**Kick-off memo: outdoor 12 kV isolating switch**

Rural line crews need a cheap way to see that a branch line is dead before they work on it. We will make a single-pole isolating switch, worked from below with a hookstick. It is opened live but off load. Three go on each line, and we plan 3,000 poles a year.

**Electrical.** 12 kV, 630 A, 50 Hz, with a temperature rise of at most 65 K. Fault current is 20 kA for 2 s, 50 kA peak. It must withstand 75 kV impulse and 42 kV for one minute to earth. Keep bare live metal 120 mm from earth, creepage at 31 mm/kV (372 mm) and the open gap at 170 mm or more.

**Use.** One push shuts and locks it; one pull of at most 200 N opens it. Crews pull at any angle from square to the base to along it, toward one end. The hook needs a 30 mm round opening. Faults must not throw it open, and once open it must stay open.

**Fitting.** It hangs under a crossarm or stands on end. Arms have two M10 carriage bolts, 150 to 200 mm or 440 to 490 mm apart, with 3 mm of play round each. An M10 earthing lug must fit. Each terminal takes one stranded conductor of 70 to 240 mm² (up to 20.3 mm across) or two of 150 mm² (15.8 mm). Crews may instead bolt on a lug with the NEMA two-hole pattern: 14.3 mm holes, 44.45 mm apart. The conductor pulls 500 N along the line and 250 N across it.

**Limits.** At most 650 mm long, 150 mm wide and 650 mm high when open. One person lifts it, so at most 10 kg. It lives outdoors in polluted air and travels loose in trucks.

**Making.** This is a middle-priced product. We are a small line-hardware maker: we can pay for small dies and moulds but not large press tools, and assemblers must have nothing to adjust.

## Design

**What governs the design**

Three cases set most sizes: 630 A all day, 50 kA for an instant, and 500 N of conductor pull on both terminals while the blade must stay locked. The hookstick adds 200 N at the ring.

**Getting the gap and staying under 10 kg**

1. *Two posts and one swinging blade.* A blade turning on a third, central insulator would also give a visible break. That post adds about 1.5 kg and takes the switch from 9 to 10.5 kg, over the limit. I use two posts at 325 mm centres. The upright contact tongues stand 215 mm apart. The latch's catch projects 15.5 mm past one of them, so the open gap is 199.5 mm.

2. *Silicone on glass fibre.* Porcelain sheds chip in a truck; silicone ones bend. Each post is 203 mm high, with 145 mm between its bare metal ends. A plain sheath would give only that much creepage, so it carries three 127 mm and two 102 mm sheds: 3 × 95 + 2 × 70 + about 115 along the sheath = 540 mm.

3. *A 26 mm rod, for stiffness.* The conductor pulls about 180 mm above the lower socket: √(500² + 250²) × 180 / 1,725 mm³ = 58 MPa with the pull across the line, against several hundred for this material. Bending matters more, because it draws the latch off its catch. A 20 mm rod would bend (26/20)⁴ = 2.9 times as much.

4. *A hat-section base in 4 mm stainless.* It is 535 mm long, 32 mm high and 130 mm over its lips. A 6 mm sheet would add about 1.4 kg and break the mass limit. Four rows of overlapping 11 mm square seats hold the carriage bolts' necks in 10 mm steps, and the play in the arm takes up the rest.

**Carrying current through a joint that moves**

5. *Two bars that are their own jaws.* A single 40 × 6 mm bar would need a sprung jaw at each end. Two 3 mm copper channels straddle the fixed tongues instead, and leave room between them for the latch. Together they have 244 mm²: 630 / 244 = 2.6 A/mm², or 3.0 beside the 5.2 mm holes. At 50 kA peak each carries 25 kA, and they attract with 2×10⁻⁷ × 25,000² × 0.221 / 0.038 ≈ 730 N, which tightens the grip.

6. *A tongue at the hinge too.* Current through the pivot would rely on faces that hardly wipe. The second tongue is wiped at every operation, and the pivot need not carry current.

7. *Contact force without adjustment.* The tongues are 32 mm wide and the bars 31.6 mm apart, so each bar springs out 0.2 mm. Disc springs on the two blade bolts add force. Each locknut tightens against the end of a 47 mm plain shank, so that length sets the springs. I estimate 270 N per contact at the jaw and 900 N at the hinge.

8. *Contact plates from 32 × 6 mm copper bar.* The full section runs at 3.3 A/mm², and at 4.4 beside the screw holes, where the steel flange takes heat. The tongue tapers to 13 mm and so catches a blade up to 9 mm off line.

**A lock that opens from any angle**

9. *Latch and ring are separate.* If hook and ring were one piece on the latch's pivot, a square pull would free the barb, but a pull toward the hinge would turn it the other way and lock it. The ring therefore has its own pivot, 49 mm nearer the hinge, where both pulls turn it the same way. Its finger pushes the latch's tooth. Ten degrees of ring gives about 16.6° of latch, which moves the barb 34.5 × sin 16.6° = 9.9 mm and clears the catch by about 3 mm. A push leaves the latch free to ride over the catch.

10. *Stops.* When shut, the tip bolt's shank lands on a plate screw. When open, a sleeved pin between the bars meets two horns on the hinge bracket. A 200 N pull at 240 mm puts 200 × 240 / 29 = 1.7 kN there.

**Holding one wire or two**

11. *A two-groove aluminium clamp on the NEMA pad.* Interlocking fingers keep strands in. Slotted bolt holes let the cap tilt on a single conductor. Conical washers follow creep and heat. Removing the clamp leaves the pad for a lug.

**How each piece is made at 3,000 a year**

- Base: laser-cut and bent, lips first, which avoids a large press tool. Inner radii equal the thickness.
- Catch, latch, ring: laser-cut and tumbled; latch and ring are galvanised, so their 8.5 mm holes leave room for zinc on 8 mm pins.
- End fittings: investment-cast steel, faced, bored, drilled, galvanised and crimped.
- Rods: sawn from pultruded stock. Housings: silicone injected round the crimped core, in a mould parted through the axis.
- Contact plates: punched from drawn bar, whose own edges are the contacts; bent, then drilled. The tongue is silvered and the pad tinned.
- Blade bars: one progressive die, then silver.
- Hinge bracket: stamped, with the pivot drilled through both cheeks in line.
- Pins and blade bolts: cold-headed stainless. Sleeves: sawn tube. Latch spring: coiled wire.
- Clamp halves: gravity die cast A356, with 2° of draft.
- Bought: disc springs, stop pin, screws, nuts and washers.

**Order of assembly**

1. Crimp two fittings on each rod with their holes aligned; mould the housing.
2. Bolt both insulators to the base.
3. Bolt the clamps to the contact plates. Screw catch and plate to one post, plate and bracket to the other.
4. Stand the pins in one bar. Add stop pin, sleeves, ring, latch and spring. Lay on the second bar and rivet the two spacer pins.
5. Fit the tip bolt and its seven discs.
6. Set the blade over the bracket; fit the hinge bolt and its five discs.
7. Grease the contacts, shut the blade, and test latching, resistance and withstand voltage.

**Check against the brief**

- Open gap 170 mm: met, 199.5 mm.
- Live metal to earth 120 mm: met, 145 mm. Creepage 372 mm: met, about 540 mm.
- 75 kV impulse and 42 kV: to be tested.
- 630 A within 65 K: to be tested. At an estimated 75 µΩ the loss is 630² × 75×10⁻⁶ = 30 W.
- 20 kA for 2 s, 50 kA peak: to be tested. Hot copper at 104 A/mm² gains about 2.3×10⁻⁸ × (1.04×10⁸)² / 3.45×10⁶ = 72 K in the first second, and more in the next and beside the holes. After 2 s I estimate 240 °C beside the screws and 210 °C at the tinned pads; tin melts at 232 °C, so the pads must be worked out from their hottest start before release. I would not offer it for faults longer than 2 s.
- Opening pull 200 N: to be tested. With greased friction of 0.14: 0.14 × (2 × 270 × 262 + 2 × 900 × 41) / 220 ≈ 137 N, and friction on the hinge cheeks adds 7 N. Dry contacts could exceed the limit, so grease is part of the maintenance; how long it lasts outdoors must still be found.
- One push, one pull, any angle: missed at one end of the range. Every such pull frees the latch, but one straight along the base acts at most 55 mm from the hinge line, so drawing the blade off would take 31,500 / 55 ≈ 570 N or more. As drawn, crews must pull within about 50° of square to stay under 200 N. The pull ring must be made taller, so that a pull along the base acts 170 mm from the hinge line and takes 31,500 / 170 ≈ 185 N, and moved toward the blade's tip, so that a square pull, which stops with the hook over the hinge, still opens the full 170 mm gap. The load on its pins and the spring that holds it have to be worked out, and so has a lighter contact grip, since 185 N rests on an estimated friction. The model below doesn't have this ring, and I would not release the switch without it.
- Blade locked under fault: to be tested. The barb overlaps the catch by 6 mm at rest and 7 mm once it bears; with full conductor pull and all hole play I estimate 1.9 mm remains. This is the lock's thinnest margin.
- Stays open: met by the blade's weight, under an arm or on end with the hinge below. On end with the hinge on top it could fall shut, so it must not be mounted that way. Since a crew may be at work on the line, the base carries a mark that can't wear off: two arrows over a bar, cut through the sheet between the posts, point to the end that goes up, the one with the catch. Base down, only hinge friction holds it at part-open angles, an estimated 1.5 N m against 1.35, to which the taller ring will add, so the hinge's disc springs must be sized again with it.
- Hook opening 30 mm: met, about 36 mm.
- Conductor pull 500 N and 250 N: rod stress is low; base twist and the crimps' hold are to be tested.
- Carriage bolts, earthing lug, NEMA pad, conductors: met, once the carriage bolts have their spacer tubes. The seats span 144 to 204 mm and 436 to 496 mm, an 11 mm end hole takes the lug, the pad has 14.3 mm holes 44.45 mm apart, and the clamp's cap lifts at most 8.6 mm where its bolts allow 9.6 mm. The carriage bolts need spacer tubes inside the channel, so two pieces of 20 × 2 mm stainless tube, 28 mm long, go in the box with each switch; they aren't in the model yet. Their 16 mm bore clears the bolts' necks.
- Size: met, 587 × 130 × 560 mm as drawn. Open, the taller ring will reach about 152 + 170 + 27 = 349 mm from the middle of the base; with 294 mm on the other side that makes 643 mm, so it must be drawn with the 650 mm limit in view. Mass: met, about 9 kg.
- Middle price: not costed. The clamp castings need T6 heat treatment, which must be bought outside.
- Nothing to adjust: met; the plain shanks set the springs and close holes place the catch.
- Polluted air, loose in trucks: creepage is met; corrosion and rough handling are to be tested.

design.py (build123d, millimetres) builds the pieces and their assembly, and ends with product, the parts list, where each made piece names the folder of its shop programs. Its other words: bodies: what moves as one, the first standing still; joins: how the copies of a body hold; joints: a tree, each at 0 in the pose drawn; holds_by: the pair that keeps a setting, or hand, or load; flexible: thin and springy; stops: copies that meet at the end of a range; followers: pushed along until they touch; springs: their two ends; order: each copy with the way it comes from, and how far; show: about six seconds of the product at work; stands: false if it is held, hung or bolted down; mounted: what a wall, door or bench holds; set: formed after fitting; yearly: how many are made in a year; spec: the ratings, loads, sizes and flows of such a product.

FILE: design.py
"""Outdoor 12 kV, 630 A single-pole hookstick disconnector, with its blade open."""
from math import acos, atan2, cos, degrees, radians

from build123d import *


# Base
BASE_L, BASE_W, BASE_H, BASE_T, BASE_R = 535, 100, 32, 4, 4  # the sheet is sized for a conductor's pull of 500 N
LIP_SPAN = 130
END_HOLE_X, END_HOLE_Y = 247.5, 24  # one of these holes takes the earthing lug
SLOT_X = (87, 233)
SLOT_SQUARE, SLOT_PITCH, SLOT_COUNT = 11, 10, 4  # seats for the necks of DIN 603 M10 carriage bolts
UP_ARROW = [(-20, 0), (-8, -7), (-8, -2.5), (12, -2.5), (12, 2.5), (-8, 2.5), (-8, 7)]  # on end, the catch goes above the hinge, or the blade could fall shut
UP_ARROW_Y, UP_BAR_X, UP_BAR_W, UP_BAR_L = 11, 19.5, 5, 36  # two arrows over a bar
M10_HOLE = 11
M8_FIT, M8_FLANGE_FIT, M10_FIT = 8.2, 8.4, 10.5  # close holes keep the catch within 1.3 of the hinge, and the bracket within 0.2 of its tongue

# Insulators
POST_X, POST_H = 162.5, 203
FLANGE_D, FLANGE_T, BOLT_CIRCLE = 76, 13, 57.2  # 2 1/4 inch insulator bolt circle
SOCKET_D, SOCKET_H, SOCKET_R = 36, 44, 1.2
CRIMP_AF, CRIMP_FROM, CRIMP_DIES = 35, 17, 8
ROD_D, ROD_SEAT, ROD_LEAD = 26, 13, 0.8  # 500 N on both terminals spreads the posts by 2.8
ROD_L = POST_H - 2 * ROD_SEAT
SHEATH_D, COLLAR_D, COLLAR_FROM, COLLAR_TO = 32, 39, 29, 46
SHED_D = (127, 102, 127, 102, 127)
SHED_FIRST, SHED_PITCH, SHED_RIM, SHED_ROOT = 51, 24, 2.5, 6  # 540 mm of creepage
SEAM_W, SEAM_H = 0.6, 0.3  # the mould's parting line

# Contact plates, catch and hinge bracket; x counts from the insulator's axis
PLATE_W, PLATE_T, PLATE_R = 32, 6, 6  # 3.3 A/mm2; 4.4 beside the screws, where the flange takes the heat
TONGUE_X, TONGUE_H, TONGUE_TAPER, TONGUE_TIP, TONGUE_R, SHOULDER_R = 55, 53, 15, 13, 3, 10
PAD_END, PAD_X, PAD_PITCH, PAD_HOLE = 131, 90, 44.45, 14.3  # NEMA two-hole pad
CATCH_BACK, CATCH_NOSE, CATCH_T = 51.5, 70.5, 3
GRIP = 0.2  # each tongue edge bends its bar out so far: 270 N at the jaw, 900 N at the hinge; greased, they open with 135 N
GAP = PLATE_W - 2 * GRIP  # between the bars
BRACKET_L, BRACKET_W, BRACKET_T, BRACKET_R = 76, GAP - 0.1, 3, 3  # the hinge springs draw the bars on to the cheeks
PIVOT_X, PIVOT_H, PIVOT_HOLE = -11, 19, 10.2

# Blade; stations count from the hinge
BAR_W, BAR_T, BAR_LIP, BAR_R, BAR_CORNER = 30, 3, 10, 2.4, 4  # two bars: 244 mm2, 2.6 A/mm2
BAR_HEEL, BAR_TIP = 14, 300
SPARE_AT, STOP_AT, SPACER_AT, RING_AT, LIMIT_AT, LATCH_AT, TIP_BOLT_AT = 16.5, 29, 110, 197, 213, 246, 284
STOP_D, STOP_L, STOP_HOLE = 5, 40, 5.8  # the bars slide on the stop pin; the spare hole nearer the hinge stays empty
STOP_SLEEVE_D, STOP_SLEEVE_L = 7, 30.5  # pressed on the pin, it keeps the pin between the bars
PIN_D, TAIL_D, TAIL_HOLE, TAIL_CHAMFER, RIVET_D, RIVET_H = 8, 5, 5.2, 0.3, 7.5, 1.2

# Blade bolts: each locknut is tightened against the end of a plain shank, whose length sets the discs behind the rear bar
SHANK_D, SHANK_L, THREAD_D, THREAD_L = 10, 47, 8, 13
DISC_OD, DISC_ID = 20, 10.2  # DIN 2093, stacked in series
TIP_DISCS, TIP_DISC_T, TIP_DISC_FREE = 7, 0.5, 1.15  # C 20: 80 N open, 130 N shut
HINGE_DISCS, HINGE_DISC_T, HINGE_DISC_FREE = 5, 0.8, 1.35  # B 20: 470 N open, 510 N shut

# Outline of the bracket's cheeks: x, height, corner radius. The horn stops the blade.
HORN_X = PIVOT_X + STOP_SLEEVE_D / 2
CHEEK = [(-BRACKET_L / 2, 18, 5), (-25.5, 18, 2), (-25.5, 39, 9), (HORN_X, 42.5, 2),  # the friction face behind the bars
         (HORN_X, 56, 3), (7, 41, 30), (15, 27, 3), (BRACKET_L / 2, 27, 5)]

# Latch and pull ring, both about the latch's pivot: x, y, corner radius. The ring turns on the outer spacer pin, and its finger
# trips the latch's tooth: any pull from square to along the blade frees the barb, and a push leaves the latch free to ride over the catch.
# The two meet between the bars
LATCH_T, LATCH_HOLE = 5, 8.5
RING_SWING, LATCH_SWING = 10, 20  # the barb holds by 7; the ring turns the latch 16.6 degrees, which frees it by 3.3
HOOK_BACK, FLANK = -14, -3
HOOK = [(-15, HOOK_BACK, 3), (-52, HOOK_BACK, 2), (-34.5, 4.5, 0.8), (-34, -4.5, 0.8), (-14.5, -4.5, 3)]
BOSS = [(-6, 9.5, 8), (9.5, 9.5, 9), (9.5, -6, 8)]
TOOTH = [(-FLANK, -11, 3), (-FLANK, -22.5, 2), (FLANK, -22.5, 2), (FLANK, -10.5, 2), (-9, -10.5, 3)]
RING = [(11.5, 3.5, 2), (82, 4, 9), (61, -53.5, 8), (-6, -60.5, 6), (-22, -26, 1), (-15, -22, 4)]
FINGER = [(-10, -22, 1.5), (-8, -16.5, 2), (FLANK, -16.5, 2.5), (FLANK, -23.5, 1), (11.5, -23.5, 2)]
EYE = [(25, -6, 2.5), (68, -5.5, 2.5), (55, -45.5, 2.5), (23.5, -47.5, 2.5)]
SLEEVE_D, SLEEVE_WALL, SLEEVE_L = 12, 1.8, 12.7  # they keep latch and ring in one plane, and leave the galvanised plates free to turn
WIRE_D, COIL_R, COIL_PITCH, COIL_TURNS = 1.6, 7.5, 1.8, 4  # the coil lies between the bars
TANG_X, TANG_L, TANG_R, LEG_PAST = -27.5, 5, 2.5, 4
SPRING_Z, SPRING_PRELOAD = 5, 55  # wound up by so many degrees as it sits: 5 N at the top of the ring

# Clamps for two conductors of 150 mm2 (15.8 across; the cap lifts 7.9), or for one of 70 to 240 mm2 (20.3 across;
# the cap tilts in its slots and lifts 8.6). The bolts allow 9.6. Half sections: y, z, corner radius
CLAMP_L, CLAMP_H, CLAMP_DRAFT, LEDGE_H = 77, 28.5, 2, 11
FINGER_PITCH, FINGER_GAP, FINGER_DROP, BODY_ROOT, CAP_ROOT = 31, 17, 6, 18.5, 23.5
BODY_SECTION = [(25, 0, 9), (30.5, 15, 2), (26.5, 18, 1.2), (24.5, 5, 9), (10.5, 5, 6), (5.5, LEDGE_H, 2)]
CAP_SECTION = [(6, LEDGE_H, 2), (15.5, 16.5, 9), (21.5, 8.5, 1), (24.5, 8.5, 1), (25.5, -FINGER_DROP, 1.5), (29, -FINGER_DROP, 1.5), (30.5, 9, 14), (12, CLAMP_H, 12)]
CAP_SLOT_L, CAP_SLOT_W = 31, 12

# Fasteners
WASHER_T, LOCK_WASHER_T, BLADE_WASHER_T, CLAMP_WASHER_T = 1.6, 2, 2, 2.5
HEX_AF, HEX_H, SCREW_HEAD_H = 16, 6.4, 8
BASE_BOLT_L, CLAMP_BOLT_L, SCREW_L = 30, 55, 35

# Places
POST_TOP = BASE_H + POST_H
HINGE = (POST_X + PIVOT_X, 0, POST_TOP + PLATE_T + PIVOT_H)
BAR_FACE = GAP / 2 + BAR_T
WASHER_FACE = BAR_FACE + BLADE_WASHER_T
UP = (Align.CENTER, Align.CENTER, Align.MIN)
DOWN = (Align.CENTER, Align.CENTER, Align.MAX)


def rounded(corners):
    """A face through corners (x, y) or (x, y, radius)."""
    with BuildSketch() as face:
        Polygon(*[corner[:2] for corner in corners], align=None)
        for x, y, *radius in corners:
            if radius:
                fillet(face.vertices().sort_by_distance((x, y, 0))[0], radius[0])
    return face.sketch


def mirrored(half):
    """The corners of one half, and their mirror images."""
    return half + [(-x, *rest) for x, *rest in reversed(half)]


def channel(width, height, t, r):
    """The section of a bent U."""
    return rounded(mirrored([(width / 2, 0, r + t), (width / 2, height), (width / 2 - t, height), (width / 2 - t, t, r)]))


def base_openings():
    with BuildSketch() as openings:
        with GridLocations(2 * END_HOLE_X, 2 * END_HOLE_Y, 2, 2):
            Circle(M10_HOLE / 2)
        with GridLocations(2 * POST_X, BOLT_CIRCLE, 2, 2):
            Circle(M10_FIT / 2)
        with Locations([(side * x, 0) for x in SLOT_X for side in (-1, 1)]), GridLocations(SLOT_PITCH, 0, SLOT_COUNT, 1):
            RectangleRounded(SLOT_SQUARE, SLOT_SQUARE, 0.8, rotation=45)
        with GridLocations(0, 2 * UP_ARROW_Y, 1, 2):
            Polygon(*UP_ARROW, align=None)
        with Locations((UP_BAR_X, 0)):
            Rectangle(UP_BAR_W, UP_BAR_L)
    return openings.sketch


def make_base():
    outer, inner, big = BASE_W / 2, BASE_W / 2 - BASE_T, BASE_R + BASE_T
    with BuildPart() as base:
        with BuildSketch(Plane.YZ):
            add(rounded(mirrored([(inner, BASE_H - BASE_T, BASE_R), (inner, 0, big), (LIP_SPAN / 2, 0), (LIP_SPAN / 2, BASE_T), (outer, BASE_T, BASE_R), (outer, BASE_H, big)])))
        extrude(amount=BASE_L / 2, both=True)
        with BuildSketch(Plane.XY.offset(BASE_H)):
            add(base_openings())
        extrude(amount=-BASE_T, mode=Mode.SUBTRACT)
    return base.part


FLANGE_HOLES = {(side * BOLT_CIRCLE / 2, 0): M8_FLANGE_FIT for side in (-1, 1)} | {(0, side * BOLT_CIRCLE / 2): M10_FIT for side in (-1, 1)}


def make_end_fitting(bore=ROD_D, crimped=True, drilled=True):
    """One pair of holes takes the plate screws, the other the base bolts."""
    with BuildPart() as fitting:
        with BuildSketch(Plane.XZ):
            add(rounded([(0, 0), (FLANGE_D / 2, 0), (FLANGE_D / 2, FLANGE_T, 1), (SOCKET_D / 2, FLANGE_T, SOCKET_R), (SOCKET_D / 2, SOCKET_H),
                         (bore / 2 + ROD_LEAD, SOCKET_H), (bore / 2, SOCKET_H - ROD_LEAD), (bore / 2, ROD_SEAT), (0, ROD_SEAT)]))
        revolve(axis=Axis.Z)
        if drilled:
            for at, d in FLANGE_HOLES.items():
                with Locations(at):
                    Hole(d / 2)
        if crimped:  # the flats that the dies leave
            with BuildSketch(Plane.XY.offset(CRIMP_FROM)):
                Circle(SOCKET_D)
                RegularPolygon(CRIMP_AF / 2, CRIMP_DIES, major_radius=False, mode=Mode.SUBTRACT)
            extrude(amount=SOCKET_H, mode=Mode.SUBTRACT)
    return fitting.part


def make_core_rod():
    with BuildPart() as rod:
        Cylinder(ROD_D / 2, ROD_L, align=UP)
    return rod.part


FITTING_PLACES = [Location(), Location((0, 0, POST_H), (180, 0, 0))]


def make_housing():
    sheath, collar = SHEATH_D / 2, COLLAR_D / 2
    foot = [(0, COLLAR_FROM), (collar, COLLAR_FROM, 0.5), (collar, COLLAR_TO, 1), (sheath, COLLAR_TO + 1, 0.5)]
    sheds = []
    for k, d in enumerate(SHED_D):
        z = SHED_FIRST + k * SHED_PITCH
        sheds += [(sheath, z, 2), (d / 2, z, 1), (d / 2, z + SHED_RIM, 1), (sheath, z + SHED_ROOT, 2)]
    outline = rounded(foot + sheds + [(r, POST_H - z, *rest) for r, z, *rest in reversed(foot)])
    with BuildPart() as housing:
        with BuildSketch(Plane.XZ):
            add(outline)
        revolve(axis=Axis.Z)
        with BuildSketch(Plane.XZ):
            add(offset(outline, SEAM_H, mode=Mode.PRIVATE))
            mirror(about=Plane.YZ)
        extrude(amount=SEAM_W / 2, both=True)
        Hole(ROD_D / 2)
        with Locations(FITTING_PLACES):
            add(make_end_fitting(), mode=Mode.SUBTRACT)
    return housing.part


def make_contact_plate():
    """The pad points to +x."""
    face = PLATE_T - TONGUE_X
    with BuildPart() as plate:
        with BuildSketch(Plane.XZ):
            add(rounded([(PAD_END, 0), (PAD_END, PLATE_T), (face, PLATE_T, PLATE_R), (face, TONGUE_H), (-TONGUE_X, TONGUE_H), (-TONGUE_X, 0, PLATE_R + PLATE_T)]))
        extrude(amount=PLATE_W / 2, both=True)
        with BuildSketch(Plane.YZ):  # the taper leads the bars in
            add(rounded(mirrored([(PLATE_W / 2, 0), (PLATE_W / 2, TONGUE_H - TONGUE_TAPER, SHOULDER_R), (TONGUE_TIP / 2, TONGUE_H, TONGUE_R)])))
        extrude(amount=PAD_END, both=True, mode=Mode.INTERSECT)
        with GridLocations(BOLT_CIRCLE, 0, 2, 1):
            Hole(M8_FIT / 2)
        with Locations((PAD_X, 0)), GridLocations(PAD_PITCH, 0, 2, 1):
            Hole(PAD_HOLE / 2)
    return plate.part


def make_catch():
    with BuildPart() as catch:
        with BuildSketch():
            with Locations(((CATCH_NOSE - CATCH_BACK) / 2, 0)):
                RectangleRounded(CATCH_NOSE + CATCH_BACK, PLATE_W, 1.5)
            with GridLocations(BOLT_CIRCLE, 0, 2, 1):
                Circle(M8_FIT / 2, mode=Mode.SUBTRACT)
        extrude(amount=CATCH_T)
    return catch.part


def make_hinge_bracket():
    with BuildPart() as bracket:
        with BuildSketch(Plane.YZ):
            add(channel(BRACKET_W, BRACKET_L, BRACKET_T, BRACKET_R))
        extrude(amount=BRACKET_L / 2, both=True)
        with BuildSketch(Plane.XZ):
            add(rounded([(-BRACKET_L / 2, 0), *CHEEK, (BRACKET_L / 2, 0)]))
            with Locations((PIVOT_X, PIVOT_H)):
                Circle(PIVOT_HOLE / 2, mode=Mode.SUBTRACT)
        extrude(amount=GAP, both=True, mode=Mode.INTERSECT)
        with GridLocations(BOLT_CIRCLE, 0, 2, 1):
            Hole(M8_FIT / 2)
    return bracket.part


BAR_HOLES = {0: PIVOT_HOLE, SPARE_AT: STOP_HOLE, STOP_AT: STOP_HOLE, **dict.fromkeys((SPACER_AT, RING_AT, LIMIT_AT, LATCH_AT), TAIL_HOLE), TIP_BOLT_AT: PIVOT_HOLE}


def make_blade_bar():
    """Along y from the hinge; the contact face lies on z = 0."""
    with BuildPart() as bar:
        with BuildSketch(Plane.XZ.offset(BAR_HEEL)):
            add(channel(BAR_W, BAR_LIP, BAR_T, BAR_R))
        extrude(amount=-BAR_HEEL - BAR_TIP)
        fillet(bar.edges().filter_by(Axis.X).group_by(Axis.Z)[-1], BAR_CORNER)
        for station, d in BAR_HOLES.items():
            with Locations((0, station)):
                Hole(d / 2)
    return bar.part


def make_latch_pin(length=2 * BAR_FACE):
    """Captive between the bars, which slide on its tails and rest on its shoulders while the blade is open."""
    with BuildPart() as pin:
        Cylinder(TAIL_D / 2, length)
        chamfer(pin.edges().filter_by(GeomType.CIRCLE), TAIL_CHAMFER)
        Cylinder(PIN_D / 2, GAP)
    return pin.part


def make_spacer_pin():
    with BuildPart() as pin:
        Cylinder(PIN_D / 2, GAP)
        Cylinder(TAIL_HOLE / 2, 2 * BAR_FACE)
        with Locations((0, 0, BAR_FACE)):  # riveted over both bars
            Cone(RIVET_D / 2, TAIL_D / 2, RIVET_H, align=UP)
            Cone(0.3, TAIL_D / 3, RIVET_H, align=UP, mode=Mode.SUBTRACT)
        mirror(about=Plane.XY)
    return pin.part


def make_blade_bolt():
    """The plain shank is the hinge pin, the discs' guide and, at the tip, the closing stop."""
    with BuildPart() as bolt:
        add([hexagon(HEX_AF, HEX_H), shank(THREAD_D, SHANK_L + THREAD_L)])
        Cylinder(SHANK_D / 2, SHANK_L, align=DOWN)
    return bolt.part


def make_latch():
    """The barb's load line runs through the pivot."""
    with BuildPart() as latch:
        with BuildSketch():
            add(rounded(HOOK + BOSS + TOOTH))
            Circle(LATCH_HOLE / 2, mode=Mode.SUBTRACT)
        extrude(amount=LATCH_T / 2, both=True)
    return latch.part


def make_pull_ring():
    """The ends of its slot meet the limit pin."""
    pivot, reach = (0, RING_AT - LATCH_AT), LIMIT_AT - RING_AT
    play = degrees((LATCH_HOLE - PIN_D) / 2 / reach)
    with BuildPart() as ring:
        with BuildSketch():
            add(rounded(RING + FINGER))
            add(rounded(EYE), mode=Mode.SUBTRACT)
            with Locations(pivot):
                Circle(LATCH_HOLE / 2, mode=Mode.SUBTRACT)
            with BuildLine():
                arc = CenterArc(pivot, reach, 90 + play, RING_SWING - 2 * play)
            SlotArc(arc, LATCH_HOLE, mode=Mode.SUBTRACT)
        extrude(amount=LATCH_T / 2, both=True)
    return ring.part


def make_stop_sleeve():
    with BuildPart() as sleeve:
        Cylinder(STOP_SLEEVE_D / 2, STOP_SLEEVE_L)
        Hole(STOP_D / 2)
    return sleeve.part


def make_latch_sleeve():
    with BuildPart() as sleeve:
        Cylinder(SLEEVE_D / 2, SLEEVE_L, align=UP)
        Hole(SLEEVE_D / 2 - SLEEVE_WALL)
    return sleeve.part


# The spring's tang lies behind the hook and its other leg on the limit pin.
TANG = Vector(TANG_X, HOOK_BACK - WIRE_D / 2)
COIL_START = degrees(atan2(TANG.Y, TANG.X) - acos(COIL_R / TANG.length))
COIL_END = degrees(acos((COIL_R + (PIN_D + WIRE_D) / 2) / (LATCH_AT - LIMIT_AT))) - 90
COIL_WRAP = 360 * COIL_TURNS + (COIL_START - COIL_END) % 360
LEG_L = (LATCH_AT - LIMIT_AT) * cos(radians(COIL_END)) + LEG_PAST


def spring_path():
    with BuildLine() as path:
        helix = Helix(COIL_PITCH, COIL_PITCH * COIL_WRAP / 360, COIL_R, (0, 0, SPRING_Z), lefthand=True, mode=Mode.PRIVATE)
        coil = helix.rotate(Axis.Z, COIL_START)
        add(coil)
        FilletPolyline(TANG - (0, 0, TANG_L), TANG + (0, 0, SPRING_Z), coil @ 0, radius=TANG_R)
        Line(coil @ 1, coil @ 1 + Vector(0, -LEG_L).rotate(Axis.Z, COIL_END))
    return path.wire()


def make_latch_spring():
    path = spring_path()
    with BuildPart() as spring:
        with BuildSketch(Plane(path @ 0, z_dir=path % 0)):
            Circle(WIRE_D / 2)
        sweep(path=path, is_frenet=True)
    return spring.part


def clamp_half(section, notches, root, floor):
    """A grooved casting with notches at both sides for the other half's fingers."""
    with BuildPart() as half:
        with BuildSketch(Plane.XY.offset(floor)) as plan:
            Rectangle(CLAMP_L, CLAMP_L)
            with GridLocations(FINGER_PITCH, CLAMP_L, notches, 2):
                Rectangle(FINGER_GAP, CLAMP_L - 2 * root, mode=Mode.SUBTRACT)
            fillet(plan.vertices(), 2)
        extrude(amount=CLAMP_H - floor + 1, taper=CLAMP_DRAFT)
        with BuildSketch(Plane.YZ):
            add(rounded(mirrored(section)))
        extrude(amount=CLAMP_L, both=True, mode=Mode.INTERSECT)
    return half.part


def make_clamp_body():
    with BuildPart() as body:
        add(clamp_half(BODY_SECTION, 2, BODY_ROOT, 0))
        with BuildSketch(), GridLocations(PAD_PITCH, 0, 2, 1):
            Circle(M10_HOLE / 2)
        extrude(amount=CLAMP_H, taper=-CLAMP_DRAFT, mode=Mode.SUBTRACT)
    return body.part


def make_clamp_cap():
    with BuildPart() as cap:
        add(clamp_half(CAP_SECTION, 3, CAP_ROOT, -FINGER_DROP))
        with BuildSketch(Plane.XY.offset(CLAMP_H)), GridLocations(PAD_PITCH, 0, 2, 1):
            SlotOverall(CAP_SLOT_L, CAP_SLOT_W, rotation=90)  # the cap tilts on a single conductor
        extrude(amount=-CLAMP_H, taper=CLAMP_DRAFT, mode=Mode.SUBTRACT)
    return cap.part


# Bought parts
def hexagon(flats, height):
    with BuildPart() as prism:
        with BuildSketch():
            RegularPolygon(flats / 2, 6, major_radius=False)
        extrude(amount=height)
        Cone(flats / 2 + 1.7 * height, flats / 2, height, align=UP, mode=Mode.INTERSECT)
    return prism.part


def shank(d, length):
    with BuildPart() as rod:
        Cylinder(d / 2, length, align=DOWN)
        chamfer(rod.edges().sort_by(Axis.Z)[0], 0.6)
    return rod.part


def make_base_bolt():  # ISO 4017 M10
    with BuildPart() as bolt:
        add([hexagon(HEX_AF, HEX_H), shank(10, BASE_BOLT_L)])
    return bolt.part


def make_socket_screw():  # ISO 4762 M8
    with BuildPart() as screw:
        Cylinder(6.5, SCREW_HEAD_H, align=UP)
        chamfer(screw.edges().sort_by(Axis.Z)[-1], 0.7)
        add(shank(8, SCREW_L))
        with BuildSketch(Plane.XY.offset(SCREW_HEAD_H)):
            RegularPolygon(3, 6, major_radius=False)
        extrude(amount=-4.4, mode=Mode.SUBTRACT)
    return screw.part


def make_clamp_bolt():  # ISO 7380-2 M10
    with BuildPart() as bolt:
        with BuildSketch(Plane.XZ):
            add(rounded([(0, 0), (10.6, 0), (10.6, 1.7), (8.75, 1.7), (6, 5.5, 4), (0, 5.5)]))
        revolve(axis=Axis.Z)
        add(shank(10, CLAMP_BOLT_L))
        with BuildSketch(Plane.XY.offset(5.5)):
            RegularPolygon(3, 6, major_radius=False)
        extrude(amount=-3.2, mode=Mode.SUBTRACT)
    return bolt.part


def make_flange_nut(d, flats, flange):  # DIN 6923; the teeth under the flange are left off
    with BuildPart() as nut:
        add(hexagon(flats, d))
        Cylinder(flange / 2, 0.15 * d, align=UP)
        with Locations((0, 0, 0.15 * d)):
            Cone(flange / 2, flats / 2, 0.15 * d, align=UP)
        Hole(d / 2)
    return nut.part


def make_clamp_nut():  # ISO 4032 M10
    with BuildPart() as nut:
        add(hexagon(HEX_AF, 8.4))
        Hole(5)
    return nut.part


def make_locknut():  # ISO 7040 M8
    with BuildPart() as nut:
        add(hexagon(13, 6.8))
        Cylinder(6.1, 9.2, align=UP)
        fillet(nut.edges().sort_by(Axis.Z)[-1], 1)
        Hole(4)
    return nut.part


def make_washer(bore, outside, t, split=False):
    with BuildPart() as washer:
        Cylinder(outside / 2, t, align=UP)
        Hole(bore / 2)
        if split:
            with Locations(Location((outside / 2, 0, t / 2), (30, 0, 0))):
                Box(outside, 0.5, 4 * t, mode=Mode.SUBTRACT)
    return washer.part


def make_disc_spring(t, free):
    """Drawn free, about its middle: the bolt presses it down to its share of the stack."""
    with BuildPart() as disc:
        with BuildSketch(Plane.XZ):
            Polygon((DISC_OD / 2, -free / 2), (DISC_OD / 2, t - free / 2), (DISC_ID / 2, free / 2), (DISC_ID / 2, free / 2 - t), align=None)
        revolve(axis=Axis.Z)
    return disc.part


def make_stop_pin():  # ISO 8752
    with BuildPart() as pin:
        Cylinder(STOP_D / 2, STOP_L)
        chamfer(pin.edges().filter_by(GeomType.CIRCLE), 0.5)
        Hole(STOP_D / 2 - 1)
        with Locations((STOP_D / 2, 0, 0)):  # the slot lies in the line of the load
            Box(STOP_D, 0.6, STOP_L, mode=Mode.SUBTRACT)
    return pin.part


FLIP = Rot(0, 180, 0)
BLADE = Location(HINGE, (90, 0, 0))  # x across the blade, y along it, z toward the front
LATCH = BLADE * Pos(0, LATCH_AT)
POSTS = [Pos(side * POST_X, 0, BASE_H) for side in (-1, 1)]
PLATES = [Location((-POST_X, 0, POST_TOP + CATCH_T), (0, 0, 180)), Pos(POST_X, 0, POST_TOP)]
CLAMPS = [plate * Pos(PAD_X, 0, PLATE_T) for plate in PLATES]
CLAMP_BOLTS = [clamp * Pos(side * PAD_PITCH / 2, 0) for clamp in CLAMPS for side in (-1, 1)]
BASE_BOLTS = [post * Pos(0, side * BOLT_CIRCLE / 2) for post in POSTS for side in (-1, 1)]
SCREWS = [post * Pos(side * BOLT_CIRCLE / 2, 0, POST_H) for post in POSTS for side in (-1, 1)]
STACKS = [CATCH_T + PLATE_T] * 2 + [PLATE_T + BRACKET_T] * 2
SEATS = [screw * Pos(Z=stack) for screw, stack in zip(SCREWS, STACKS)]
SIDES = (Location(), FLIP)  # front and back
TIP = BLADE * Pos(0, TIP_BOLT_AT)
BOLT_HEADS = [BLADE * Pos(Z=WASHER_FACE), TIP * Pos(Z=BAR_FACE)]  # only the hinge bolt has a washer under its head
SHANK_ENDS = [head * FLIP * Pos(Z=SHANK_L) for head in BOLT_HEADS]


def disc_places(bolt, head, count):
    """A stack between the rear washer and the end of the shank."""
    pitch = (SHANK_L - head - WASHER_FACE) / count
    return [bolt * FLIP * Pos(Z=WASHER_FACE + (k + 0.5) * pitch) * SIDES[k % 2] for k in range(count)]


if __name__ == "__main__":
    fitting, rod, housing, plate = make_end_fitting(), make_core_rod(), make_housing(), make_contact_plate()
    bar, spacer, pin, sleeve = make_blade_bar(), make_spacer_pin(), make_latch_pin(), make_latch_sleeve()
    body, cap, clamp_bolt = make_clamp_body(), make_clamp_cap(), make_clamp_bolt()
    base_bolt, blade_bolt, screw, clamp_nut = make_base_bolt(), make_blade_bolt(), make_socket_screw(), make_clamp_nut()
    nut_m8, nut_m10, locknut = make_flange_nut(8, 13, 17.9), make_flange_nut(10, 15, 21.8), make_locknut()
    washer, lock_washer = make_washer(8.4, 16, WASHER_T), make_washer(8.1, 14.8, LOCK_WASHER_T, split=True)
    blade_washer, clamp_washer = make_washer(10.5, 20, BLADE_WASHER_T), make_washer(10.5, 23, CLAMP_WASHER_T)  # the conical one as tightened
    tip_disc, hinge_disc = make_disc_spring(TIP_DISC_T, TIP_DISC_FREE), make_disc_spring(HINGE_DISC_T, HINGE_DISC_FREE)
    assembly = Compound(children=[
        Location() * make_base(),  # Base-1
        *[post * end * fitting for post in POSTS for end in FITTING_PLACES],  # End fitting
        *[post * Pos(Z=ROD_SEAT) * rod for post in POSTS],  # Core rod
        *[post * housing for post in POSTS],  # Housing
        *[at * Pos(Z=FLANGE_T) * base_bolt for at in BASE_BOLTS],  # Base bolt
        *[at * Pos(Z=-BASE_T) * FLIP * nut_m10 for at in BASE_BOLTS],  # Base nut
        Pos(-POST_X, 0, POST_TOP) * make_catch(),  # Catch-1
        *[at * plate for at in PLATES],  # Contact plate
        PLATES[1] * Pos(Z=PLATE_T) * make_hinge_bracket(),  # Hinge bracket-1
        *[at * washer for at in SEATS + SHANK_ENDS],  # Washer
        *[at * Pos(Z=WASHER_T) * lock_washer for at in SEATS],  # Lock washer
        *[at * Pos(Z=WASHER_T + LOCK_WASHER_T) * screw for at in SEATS],  # Plate screw
        *[at * Pos(Z=-FLANGE_T) * FLIP * nut_m8 for at in SCREWS],  # Plate nut
        *[at * body for at in CLAMPS],  # Clamp body
        *[at * cap for at in CLAMPS],  # Clamp cap
        *[at * Pos(Z=-PLATE_T) * FLIP * clamp_bolt for at in CLAMP_BOLTS],  # Clamp bolt
        *[at * Pos(Z=CLAMP_H) * clamp_washer for at in CLAMP_BOLTS],  # Clamp washer
        *[at * Pos(Z=CLAMP_H + CLAMP_WASHER_T) * clamp_nut for at in CLAMP_BOLTS],  # Clamp nut
        *[BLADE * side * Pos(Z=GAP / 2) * bar for side in SIDES],  # Blade bar
        *[BLADE * Pos(0, station) * spacer for station in (SPACER_AT, RING_AT)],  # Spacer pin
        *[BLADE * Pos(0, station) * pin for station in (LIMIT_AT, LATCH_AT)],  # Latch pin
        BLADE * Pos(0, STOP_AT) * make_stop_pin(),  # Stop pin-1
        BLADE * Pos(0, STOP_AT) * make_stop_sleeve(),  # Stop sleeve
        LATCH * make_latch(),  # Latch-1
        LATCH * make_pull_ring(),  # Pull ring-1
        *[BLADE * Pos(0, station) * side * Pos(Z=GAP / 2 - SLEEVE_L) * sleeve for station in (LATCH_AT, RING_AT) for side in SIDES],  # Latch sleeve
        LATCH * make_latch_spring(),  # Latch spring-1
        *[at * Pos(Z=BAR_FACE) * blade_washer for at in (BLADE * FLIP, TIP * FLIP, BLADE)],  # Blade washer
        *[at * hinge_disc for at in disc_places(BLADE, WASHER_FACE, HINGE_DISCS)],  # Hinge disc spring
        *[at * tip_disc for at in disc_places(TIP, BAR_FACE, TIP_DISCS)],  # Disc spring
        *[at * blade_bolt for at in BOLT_HEADS],  # Blade bolt
        *[at * Pos(Z=WASHER_T) * locknut for at in SHANK_ENDS],  # Locknut
    ])


def copies(name, *numbers):
    return [f"{name}-{n}" for n in numbers]


def put(names, way=(0, 0, 1), travel=60):
    return {"put": names, "from": way, "travel": travel}


def thread(male, d, pitch, length, start=0):
    return [{"male": male, "d": d, "pitch": pitch, "from": [0, 0, start], "to": [0, 0, start - length if male else length]}]


def insulator_steps(n):  # "poured": the housing is injected round the crimped core in a hot mould
    return {"group": f"insulator {n}", "steps": [
        {"put": [f"End fitting-{2 * n - 1}"]}, put([f"Core rod-{n}"]), put([f"End fitting-{2 * n}"]), {"put": [f"Housing-{n}"], "in_place": "poured"}]}


def terminal_steps(n):
    return {"group": f"terminal {n}", "steps": [
        {"put": [f"Contact plate-{n}"]}, put([f"Clamp body-{n}"]), put([f"Clamp cap-{n}"]),
        put(copies("Clamp bolt", 2 * n - 1, 2 * n), BELOW), put(copies("Clamp washer", 2 * n - 1, 2 * n)), put(copies("Clamp nut", 2 * n - 1, 2 * n))]}


def blade_bolt_steps(n, discs):
    return [put([f"Blade bolt-{n}"], FRONT, 70), *(put([name], BACK) for name in (f"Blade washer-{n}", *discs, f"Washer-{4 + n}", f"Locknut-{n}"))]


FRONT, BACK, BELOW, FOUR = (0, -1, 0), (0, 1, 0), (0, 0, -1), (1, 2, 3, 4)
SHUT = -89.85  # the tip bolt's plain shank lies on the inner plate screw
LATCH_PIVOT, RING_PIVOT = ((HINGE[0], 0, HINGE[2] + station) for station in (LATCH_AT, RING_AT))
HINGE_STACK, TIP_STACK = copies("Hinge disc spring", *range(1, HINGE_DISCS + 1)), copies("Disc spring", *range(1, TIP_DISCS + 1))
SPRING_ENDS = sorted((tuple((LATCH * Pos(spring_path() @ end)).position) for end in (0, 1)))

product = {
    "name": "Outdoor 12 kV hookstick disconnector",
    "yearly": 3000,
    "pieces": {
        "Base": {"folder": "base", "material": "stainless steel 304", "finish": "stainless steel"},
        "End fitting": {"folder": "end_fitting", "material": "cast steel", "finish": "zinc steel", "set": True},
        "Core rod": {"folder": "core_rod", "material": "pultruded GRP", "finish": "#c8d0a0 plastic"},
        "Housing": {"folder": "housing", "material": "silicone HTV", "finish": "#bcc7c9 rubber"},
        "Catch": {"folder": "catch", "material": "stainless steel 304", "finish": "stainless steel"},
        "Contact plate": {"folder": "contact_plate", "material": "copper ETP", "finish": "silver"},  # on the tongue; the pad is tinned
        "Hinge bracket": {"folder": "hinge_bracket", "material": "stainless steel 304", "finish": "stainless steel"},
        "Clamp body": {"folder": "clamp_body", "material": "aluminium A356", "finish": "aluminium"},  # both halves are A356-T6
        "Clamp cap": {"folder": "clamp_cap", "material": "aluminium A356", "finish": "aluminium"},
        "Blade bar": {"folder": "blade_bar", "material": "copper ETP", "finish": "silver"},
        "Spacer pin": {"folder": "spacer_pin", "material": "stainless steel 304", "finish": "stainless steel", "set": True},
        "Latch pin": {"folder": "latch_pin", "material": "stainless steel 304", "finish": "stainless steel"},
        "Stop sleeve": {"folder": "stop_sleeve", "material": "stainless steel 304", "finish": "stainless steel"},
        "Latch": {"folder": "latch", "material": "mild steel S235", "finish": "zinc steel"},
        "Pull ring": {"folder": "pull_ring", "material": "mild steel S235", "finish": "zinc steel"},
        "Latch sleeve": {"folder": "latch_sleeve", "material": "stainless steel 304", "finish": "stainless steel"},
        "Latch spring": {"folder": "latch_spring", "material": "stainless spring steel 301", "finish": "stainless steel", "flexible": True},
        "Blade bolt": {"folder": "blade_bolt", "material": "stainless steel 304", "finish": "stainless steel", "threads": thread(True, THREAD_D, 1.25, THREAD_L, -SHANK_L)},
        "Base bolt": {"bought": f"ISO4017 M10x{BASE_BOLT_L}", "finish": "stainless steel"},
        "Base nut": {"bought": "serrated flange nut M10, class 8, zinc flake, DIN 6923", "material": "steel, class 8", "finish": "zinc steel", "grams": 13, "threads": thread(False, 10, 1.5, 10)},
        "Washer": {"bought": "ISO7089 M8", "finish": "stainless steel"},
        "Lock washer": {"bought": "spring lock washer M8, DIN 127 B, 8.1 x 14.8 x 2", "material": "stainless steel", "finish": "stainless steel", "grams": 1.6},
        "Plate screw": {"bought": f"ISO4762 M8x{SCREW_L}", "finish": "stainless steel"},
        "Plate nut": {"bought": "serrated flange nut M8, class 8, zinc flake, DIN 6923", "material": "steel, class 8", "finish": "zinc steel", "grams": 7, "threads": thread(False, 8, 1.25, 8)},
        "Clamp bolt": {"bought": f"flanged button head screw M10 x {CLAMP_BOLT_L}, ISO 7380-2, A2", "material": "stainless steel", "finish": "stainless steel", "grams": 37, "threads": thread(True, 10, 1.5, CLAMP_BOLT_L)},
        "Clamp washer": {"bought": "conical spring washer DIN 6796 M10, 10.5 x 23 x 2.5, 3.2 high when free, stainless", "material": "stainless spring steel", "finish": "stainless steel", "grams": 6.5},
        "Clamp nut": {"bought": "ISO4032 M10", "finish": "zinc steel"},  # 25 N m: 100 MPa on the cap
        "Stop pin": {"bought": "slotted spring pin ISO 8752 5 x 40, heavy duty, stainless", "material": "stainless spring steel", "finish": "stainless steel", "grams": 3.7},
        "Blade washer": {"bought": "ISO7089 M10", "finish": "stainless steel"},
        "Disc spring": {"bought": "disc spring DIN 2093 C, 20 x 10.2 x 0.5, 254 N, stainless", "material": "stainless spring steel", "finish": "stainless steel", "grams": 0.9, "flexible": True},
        "Hinge disc spring": {"bought": "disc spring DIN 2093 B, 20 x 10.2 x 0.8, 748 N, stainless", "material": "stainless spring steel", "finish": "stainless steel", "grams": 1.5, "flexible": True},
        "Locknut": {"bought": "ISO7040 M8", "finish": "stainless steel"},
    },
    "bodies": {
        "frame": ["Base-1"],  # with the clamps, empty and shut; on site their nuts are backed off and the caps lift
        "blade": [*copies("Blade bar", 1, 2), *copies("Spacer pin", 1, 2), *copies("Latch pin", 1, 2), *copies("Latch sleeve", *FOUR), "Latch spring-1", "Stop pin-1", "Stop sleeve-1",
                  *copies("Blade washer", 1, 2, 3), *HINGE_STACK, *TIP_STACK, *copies("Washer", 5, 6), *copies("Blade bolt", 1, 2), *copies("Locknut", 1, 2)],
        "latch": ["Latch-1"],
        "ring": ["Pull ring-1"],
    },
    "joins": [
        *[[f"End fitting-{n}", f"Core rod-{(n + 1) // 2}", "crimp"] for n in FOUR],
        *[[f"Housing-{n}", f"Core rod-{n}", "overmould"] for n in (1, 2)],
        *[[f"Housing-{(n + 1) // 2}", f"End fitting-{n}", "overmould"] for n in FOUR],
        *[[pin, bar, "stake"] for pin in copies("Spacer pin", 1, 2) for bar in copies("Blade bar", 1, 2)],
        ["Stop pin-1", "Stop sleeve-1", "press"],
    ],
    "joints": [
        # Friction on the cheeks (1.5 N m greased, twice that dry) holds the blade at any angle: its weight gives 1.35 where the hinge tongue takes it
        {"name": "blade", "type": "hinge", "on": "frame", "moves": "blade", "at": HINGE, "axis": BACK, "range": [SHUT, 0], "holds_by": ["Blade bar-1", "Hinge bracket-1"]},
        {"name": "latch", "type": "hinge", "on": "blade", "moves": "latch", "at": LATCH_PIVOT, "axis": FRONT, "range": [0, LATCH_SWING]},
        {"name": "ring", "type": "hinge", "on": "blade", "moves": "ring", "at": RING_PIVOT, "axis": BACK, "range": [0, RING_SWING]},
    ],
    "stops": [
        {"joint": "blade", "at": 0, "between": ["Stop sleeve-1", "Hinge bracket-1"]},
        {"joint": "blade", "at": SHUT, "between": ["Blade bolt-2", "Plate screw-2"]},
        {"joint": "ring", "at": 0, "between": ["Pull ring-1", "Latch pin-1"]},
        {"joint": "ring", "at": RING_SWING, "between": ["Pull ring-1", "Latch pin-1"]},
        {"joint": "latch", "at": 0, "between": ["Latch-1", "Pull ring-1"]},
    ],
    "followers": [{"joint": "latch", "between": ["Latch-1", "Catch-1", "Pull ring-1"], "toward": -1}],
    "springs": [{"copy": "Latch spring-1", "from": ["latch", SPRING_ENDS[0]], "to": ["blade", SPRING_ENDS[1]]}],
    "order": [
        {"put": ["Base-1"]},
        insulator_steps(1), put(["@insulator 1"]), insulator_steps(2), put(["@insulator 2"]),
        {"put": copies("Base bolt", *FOUR), "from": [0, 0, 1], "travel": 30}, put(copies("Base nut", *FOUR), BELOW),
        put(["Catch-1"]), terminal_steps(1), put(["@terminal 1"]), terminal_steps(2), put(["@terminal 2"]), put(["Hinge bracket-1"]),
        put(copies("Washer", *FOUR)), put(copies("Lock washer", *FOUR)), put(copies("Plate screw", *FOUR)), put(copies("Plate nut", *FOUR), BELOW, 12),
        {"group": "blade", "steps": [
            {"put": ["Blade bar-2"]}, put([*copies("Spacer pin", 1, 2), *copies("Latch pin", 1, 2)], FRONT),
            {"group": "stop", "steps": [{"put": ["Stop sleeve-1"]}, put(["Stop pin-1"], FRONT)]}, put(["@stop"], FRONT),
            put(copies("Latch sleeve", 2, 4), FRONT), put(["Pull ring-1"], FRONT), put(["Latch-1"], FRONT), put(copies("Latch sleeve", 1, 3), FRONT),
            put(["Latch spring-1"], FRONT), put(["Blade bar-1"], FRONT), *blade_bolt_steps(2, TIP_STACK)]},
        put(["@blade"]), put(["Blade washer-3"], FRONT), *blade_bolt_steps(1, HINGE_STACK),
    ],
    "show": [
        {"move": {"blade": -80}, "seconds": 1.5}, {"move": {"blade": SHUT}, "seconds": 1.2},  # the hook rides over the catch and snaps in
        {"move": {"ring": RING_SWING}, "seconds": 0.8}, {"move": {"blade": -80}, "seconds": 0.7},  # a pull on the ring frees it
        {"move": {"blade": 0, "ring": 0}, "seconds": 1.8},
    ],
    "stands": False,
    "mounted": ["Base-1"],
    "spec": {
        "volts": 12000, "amps": 630, "hz": 50, "bil_kv": 75, "watts_lost": 30, "size": [587, 130, 560], "grams": 9000,
        "ka": 20,  # for 2 s: the plates reach 240 C beside the screws, and the tinned pads 210 C, since flanges and clamps take heat
        "loads": [{"on": "Pull ring-1", "newtons": 200, "way": [1, 0, 0]}, {"joint": "ring", "newtons": 200},  # the hookstick in the ring
                  {"on": "Contact plate-1", "newtons": 500, "way": [-1, 0, 0]}, {"on": "Contact plate-2", "newtons": 250, "way": BACK}],  # the conductor's pull along and across the line
        "mates": [["Contact plate-1", "NEMA pad 2"], ["Contact plate-2", "NEMA pad 2"]],
    },
}
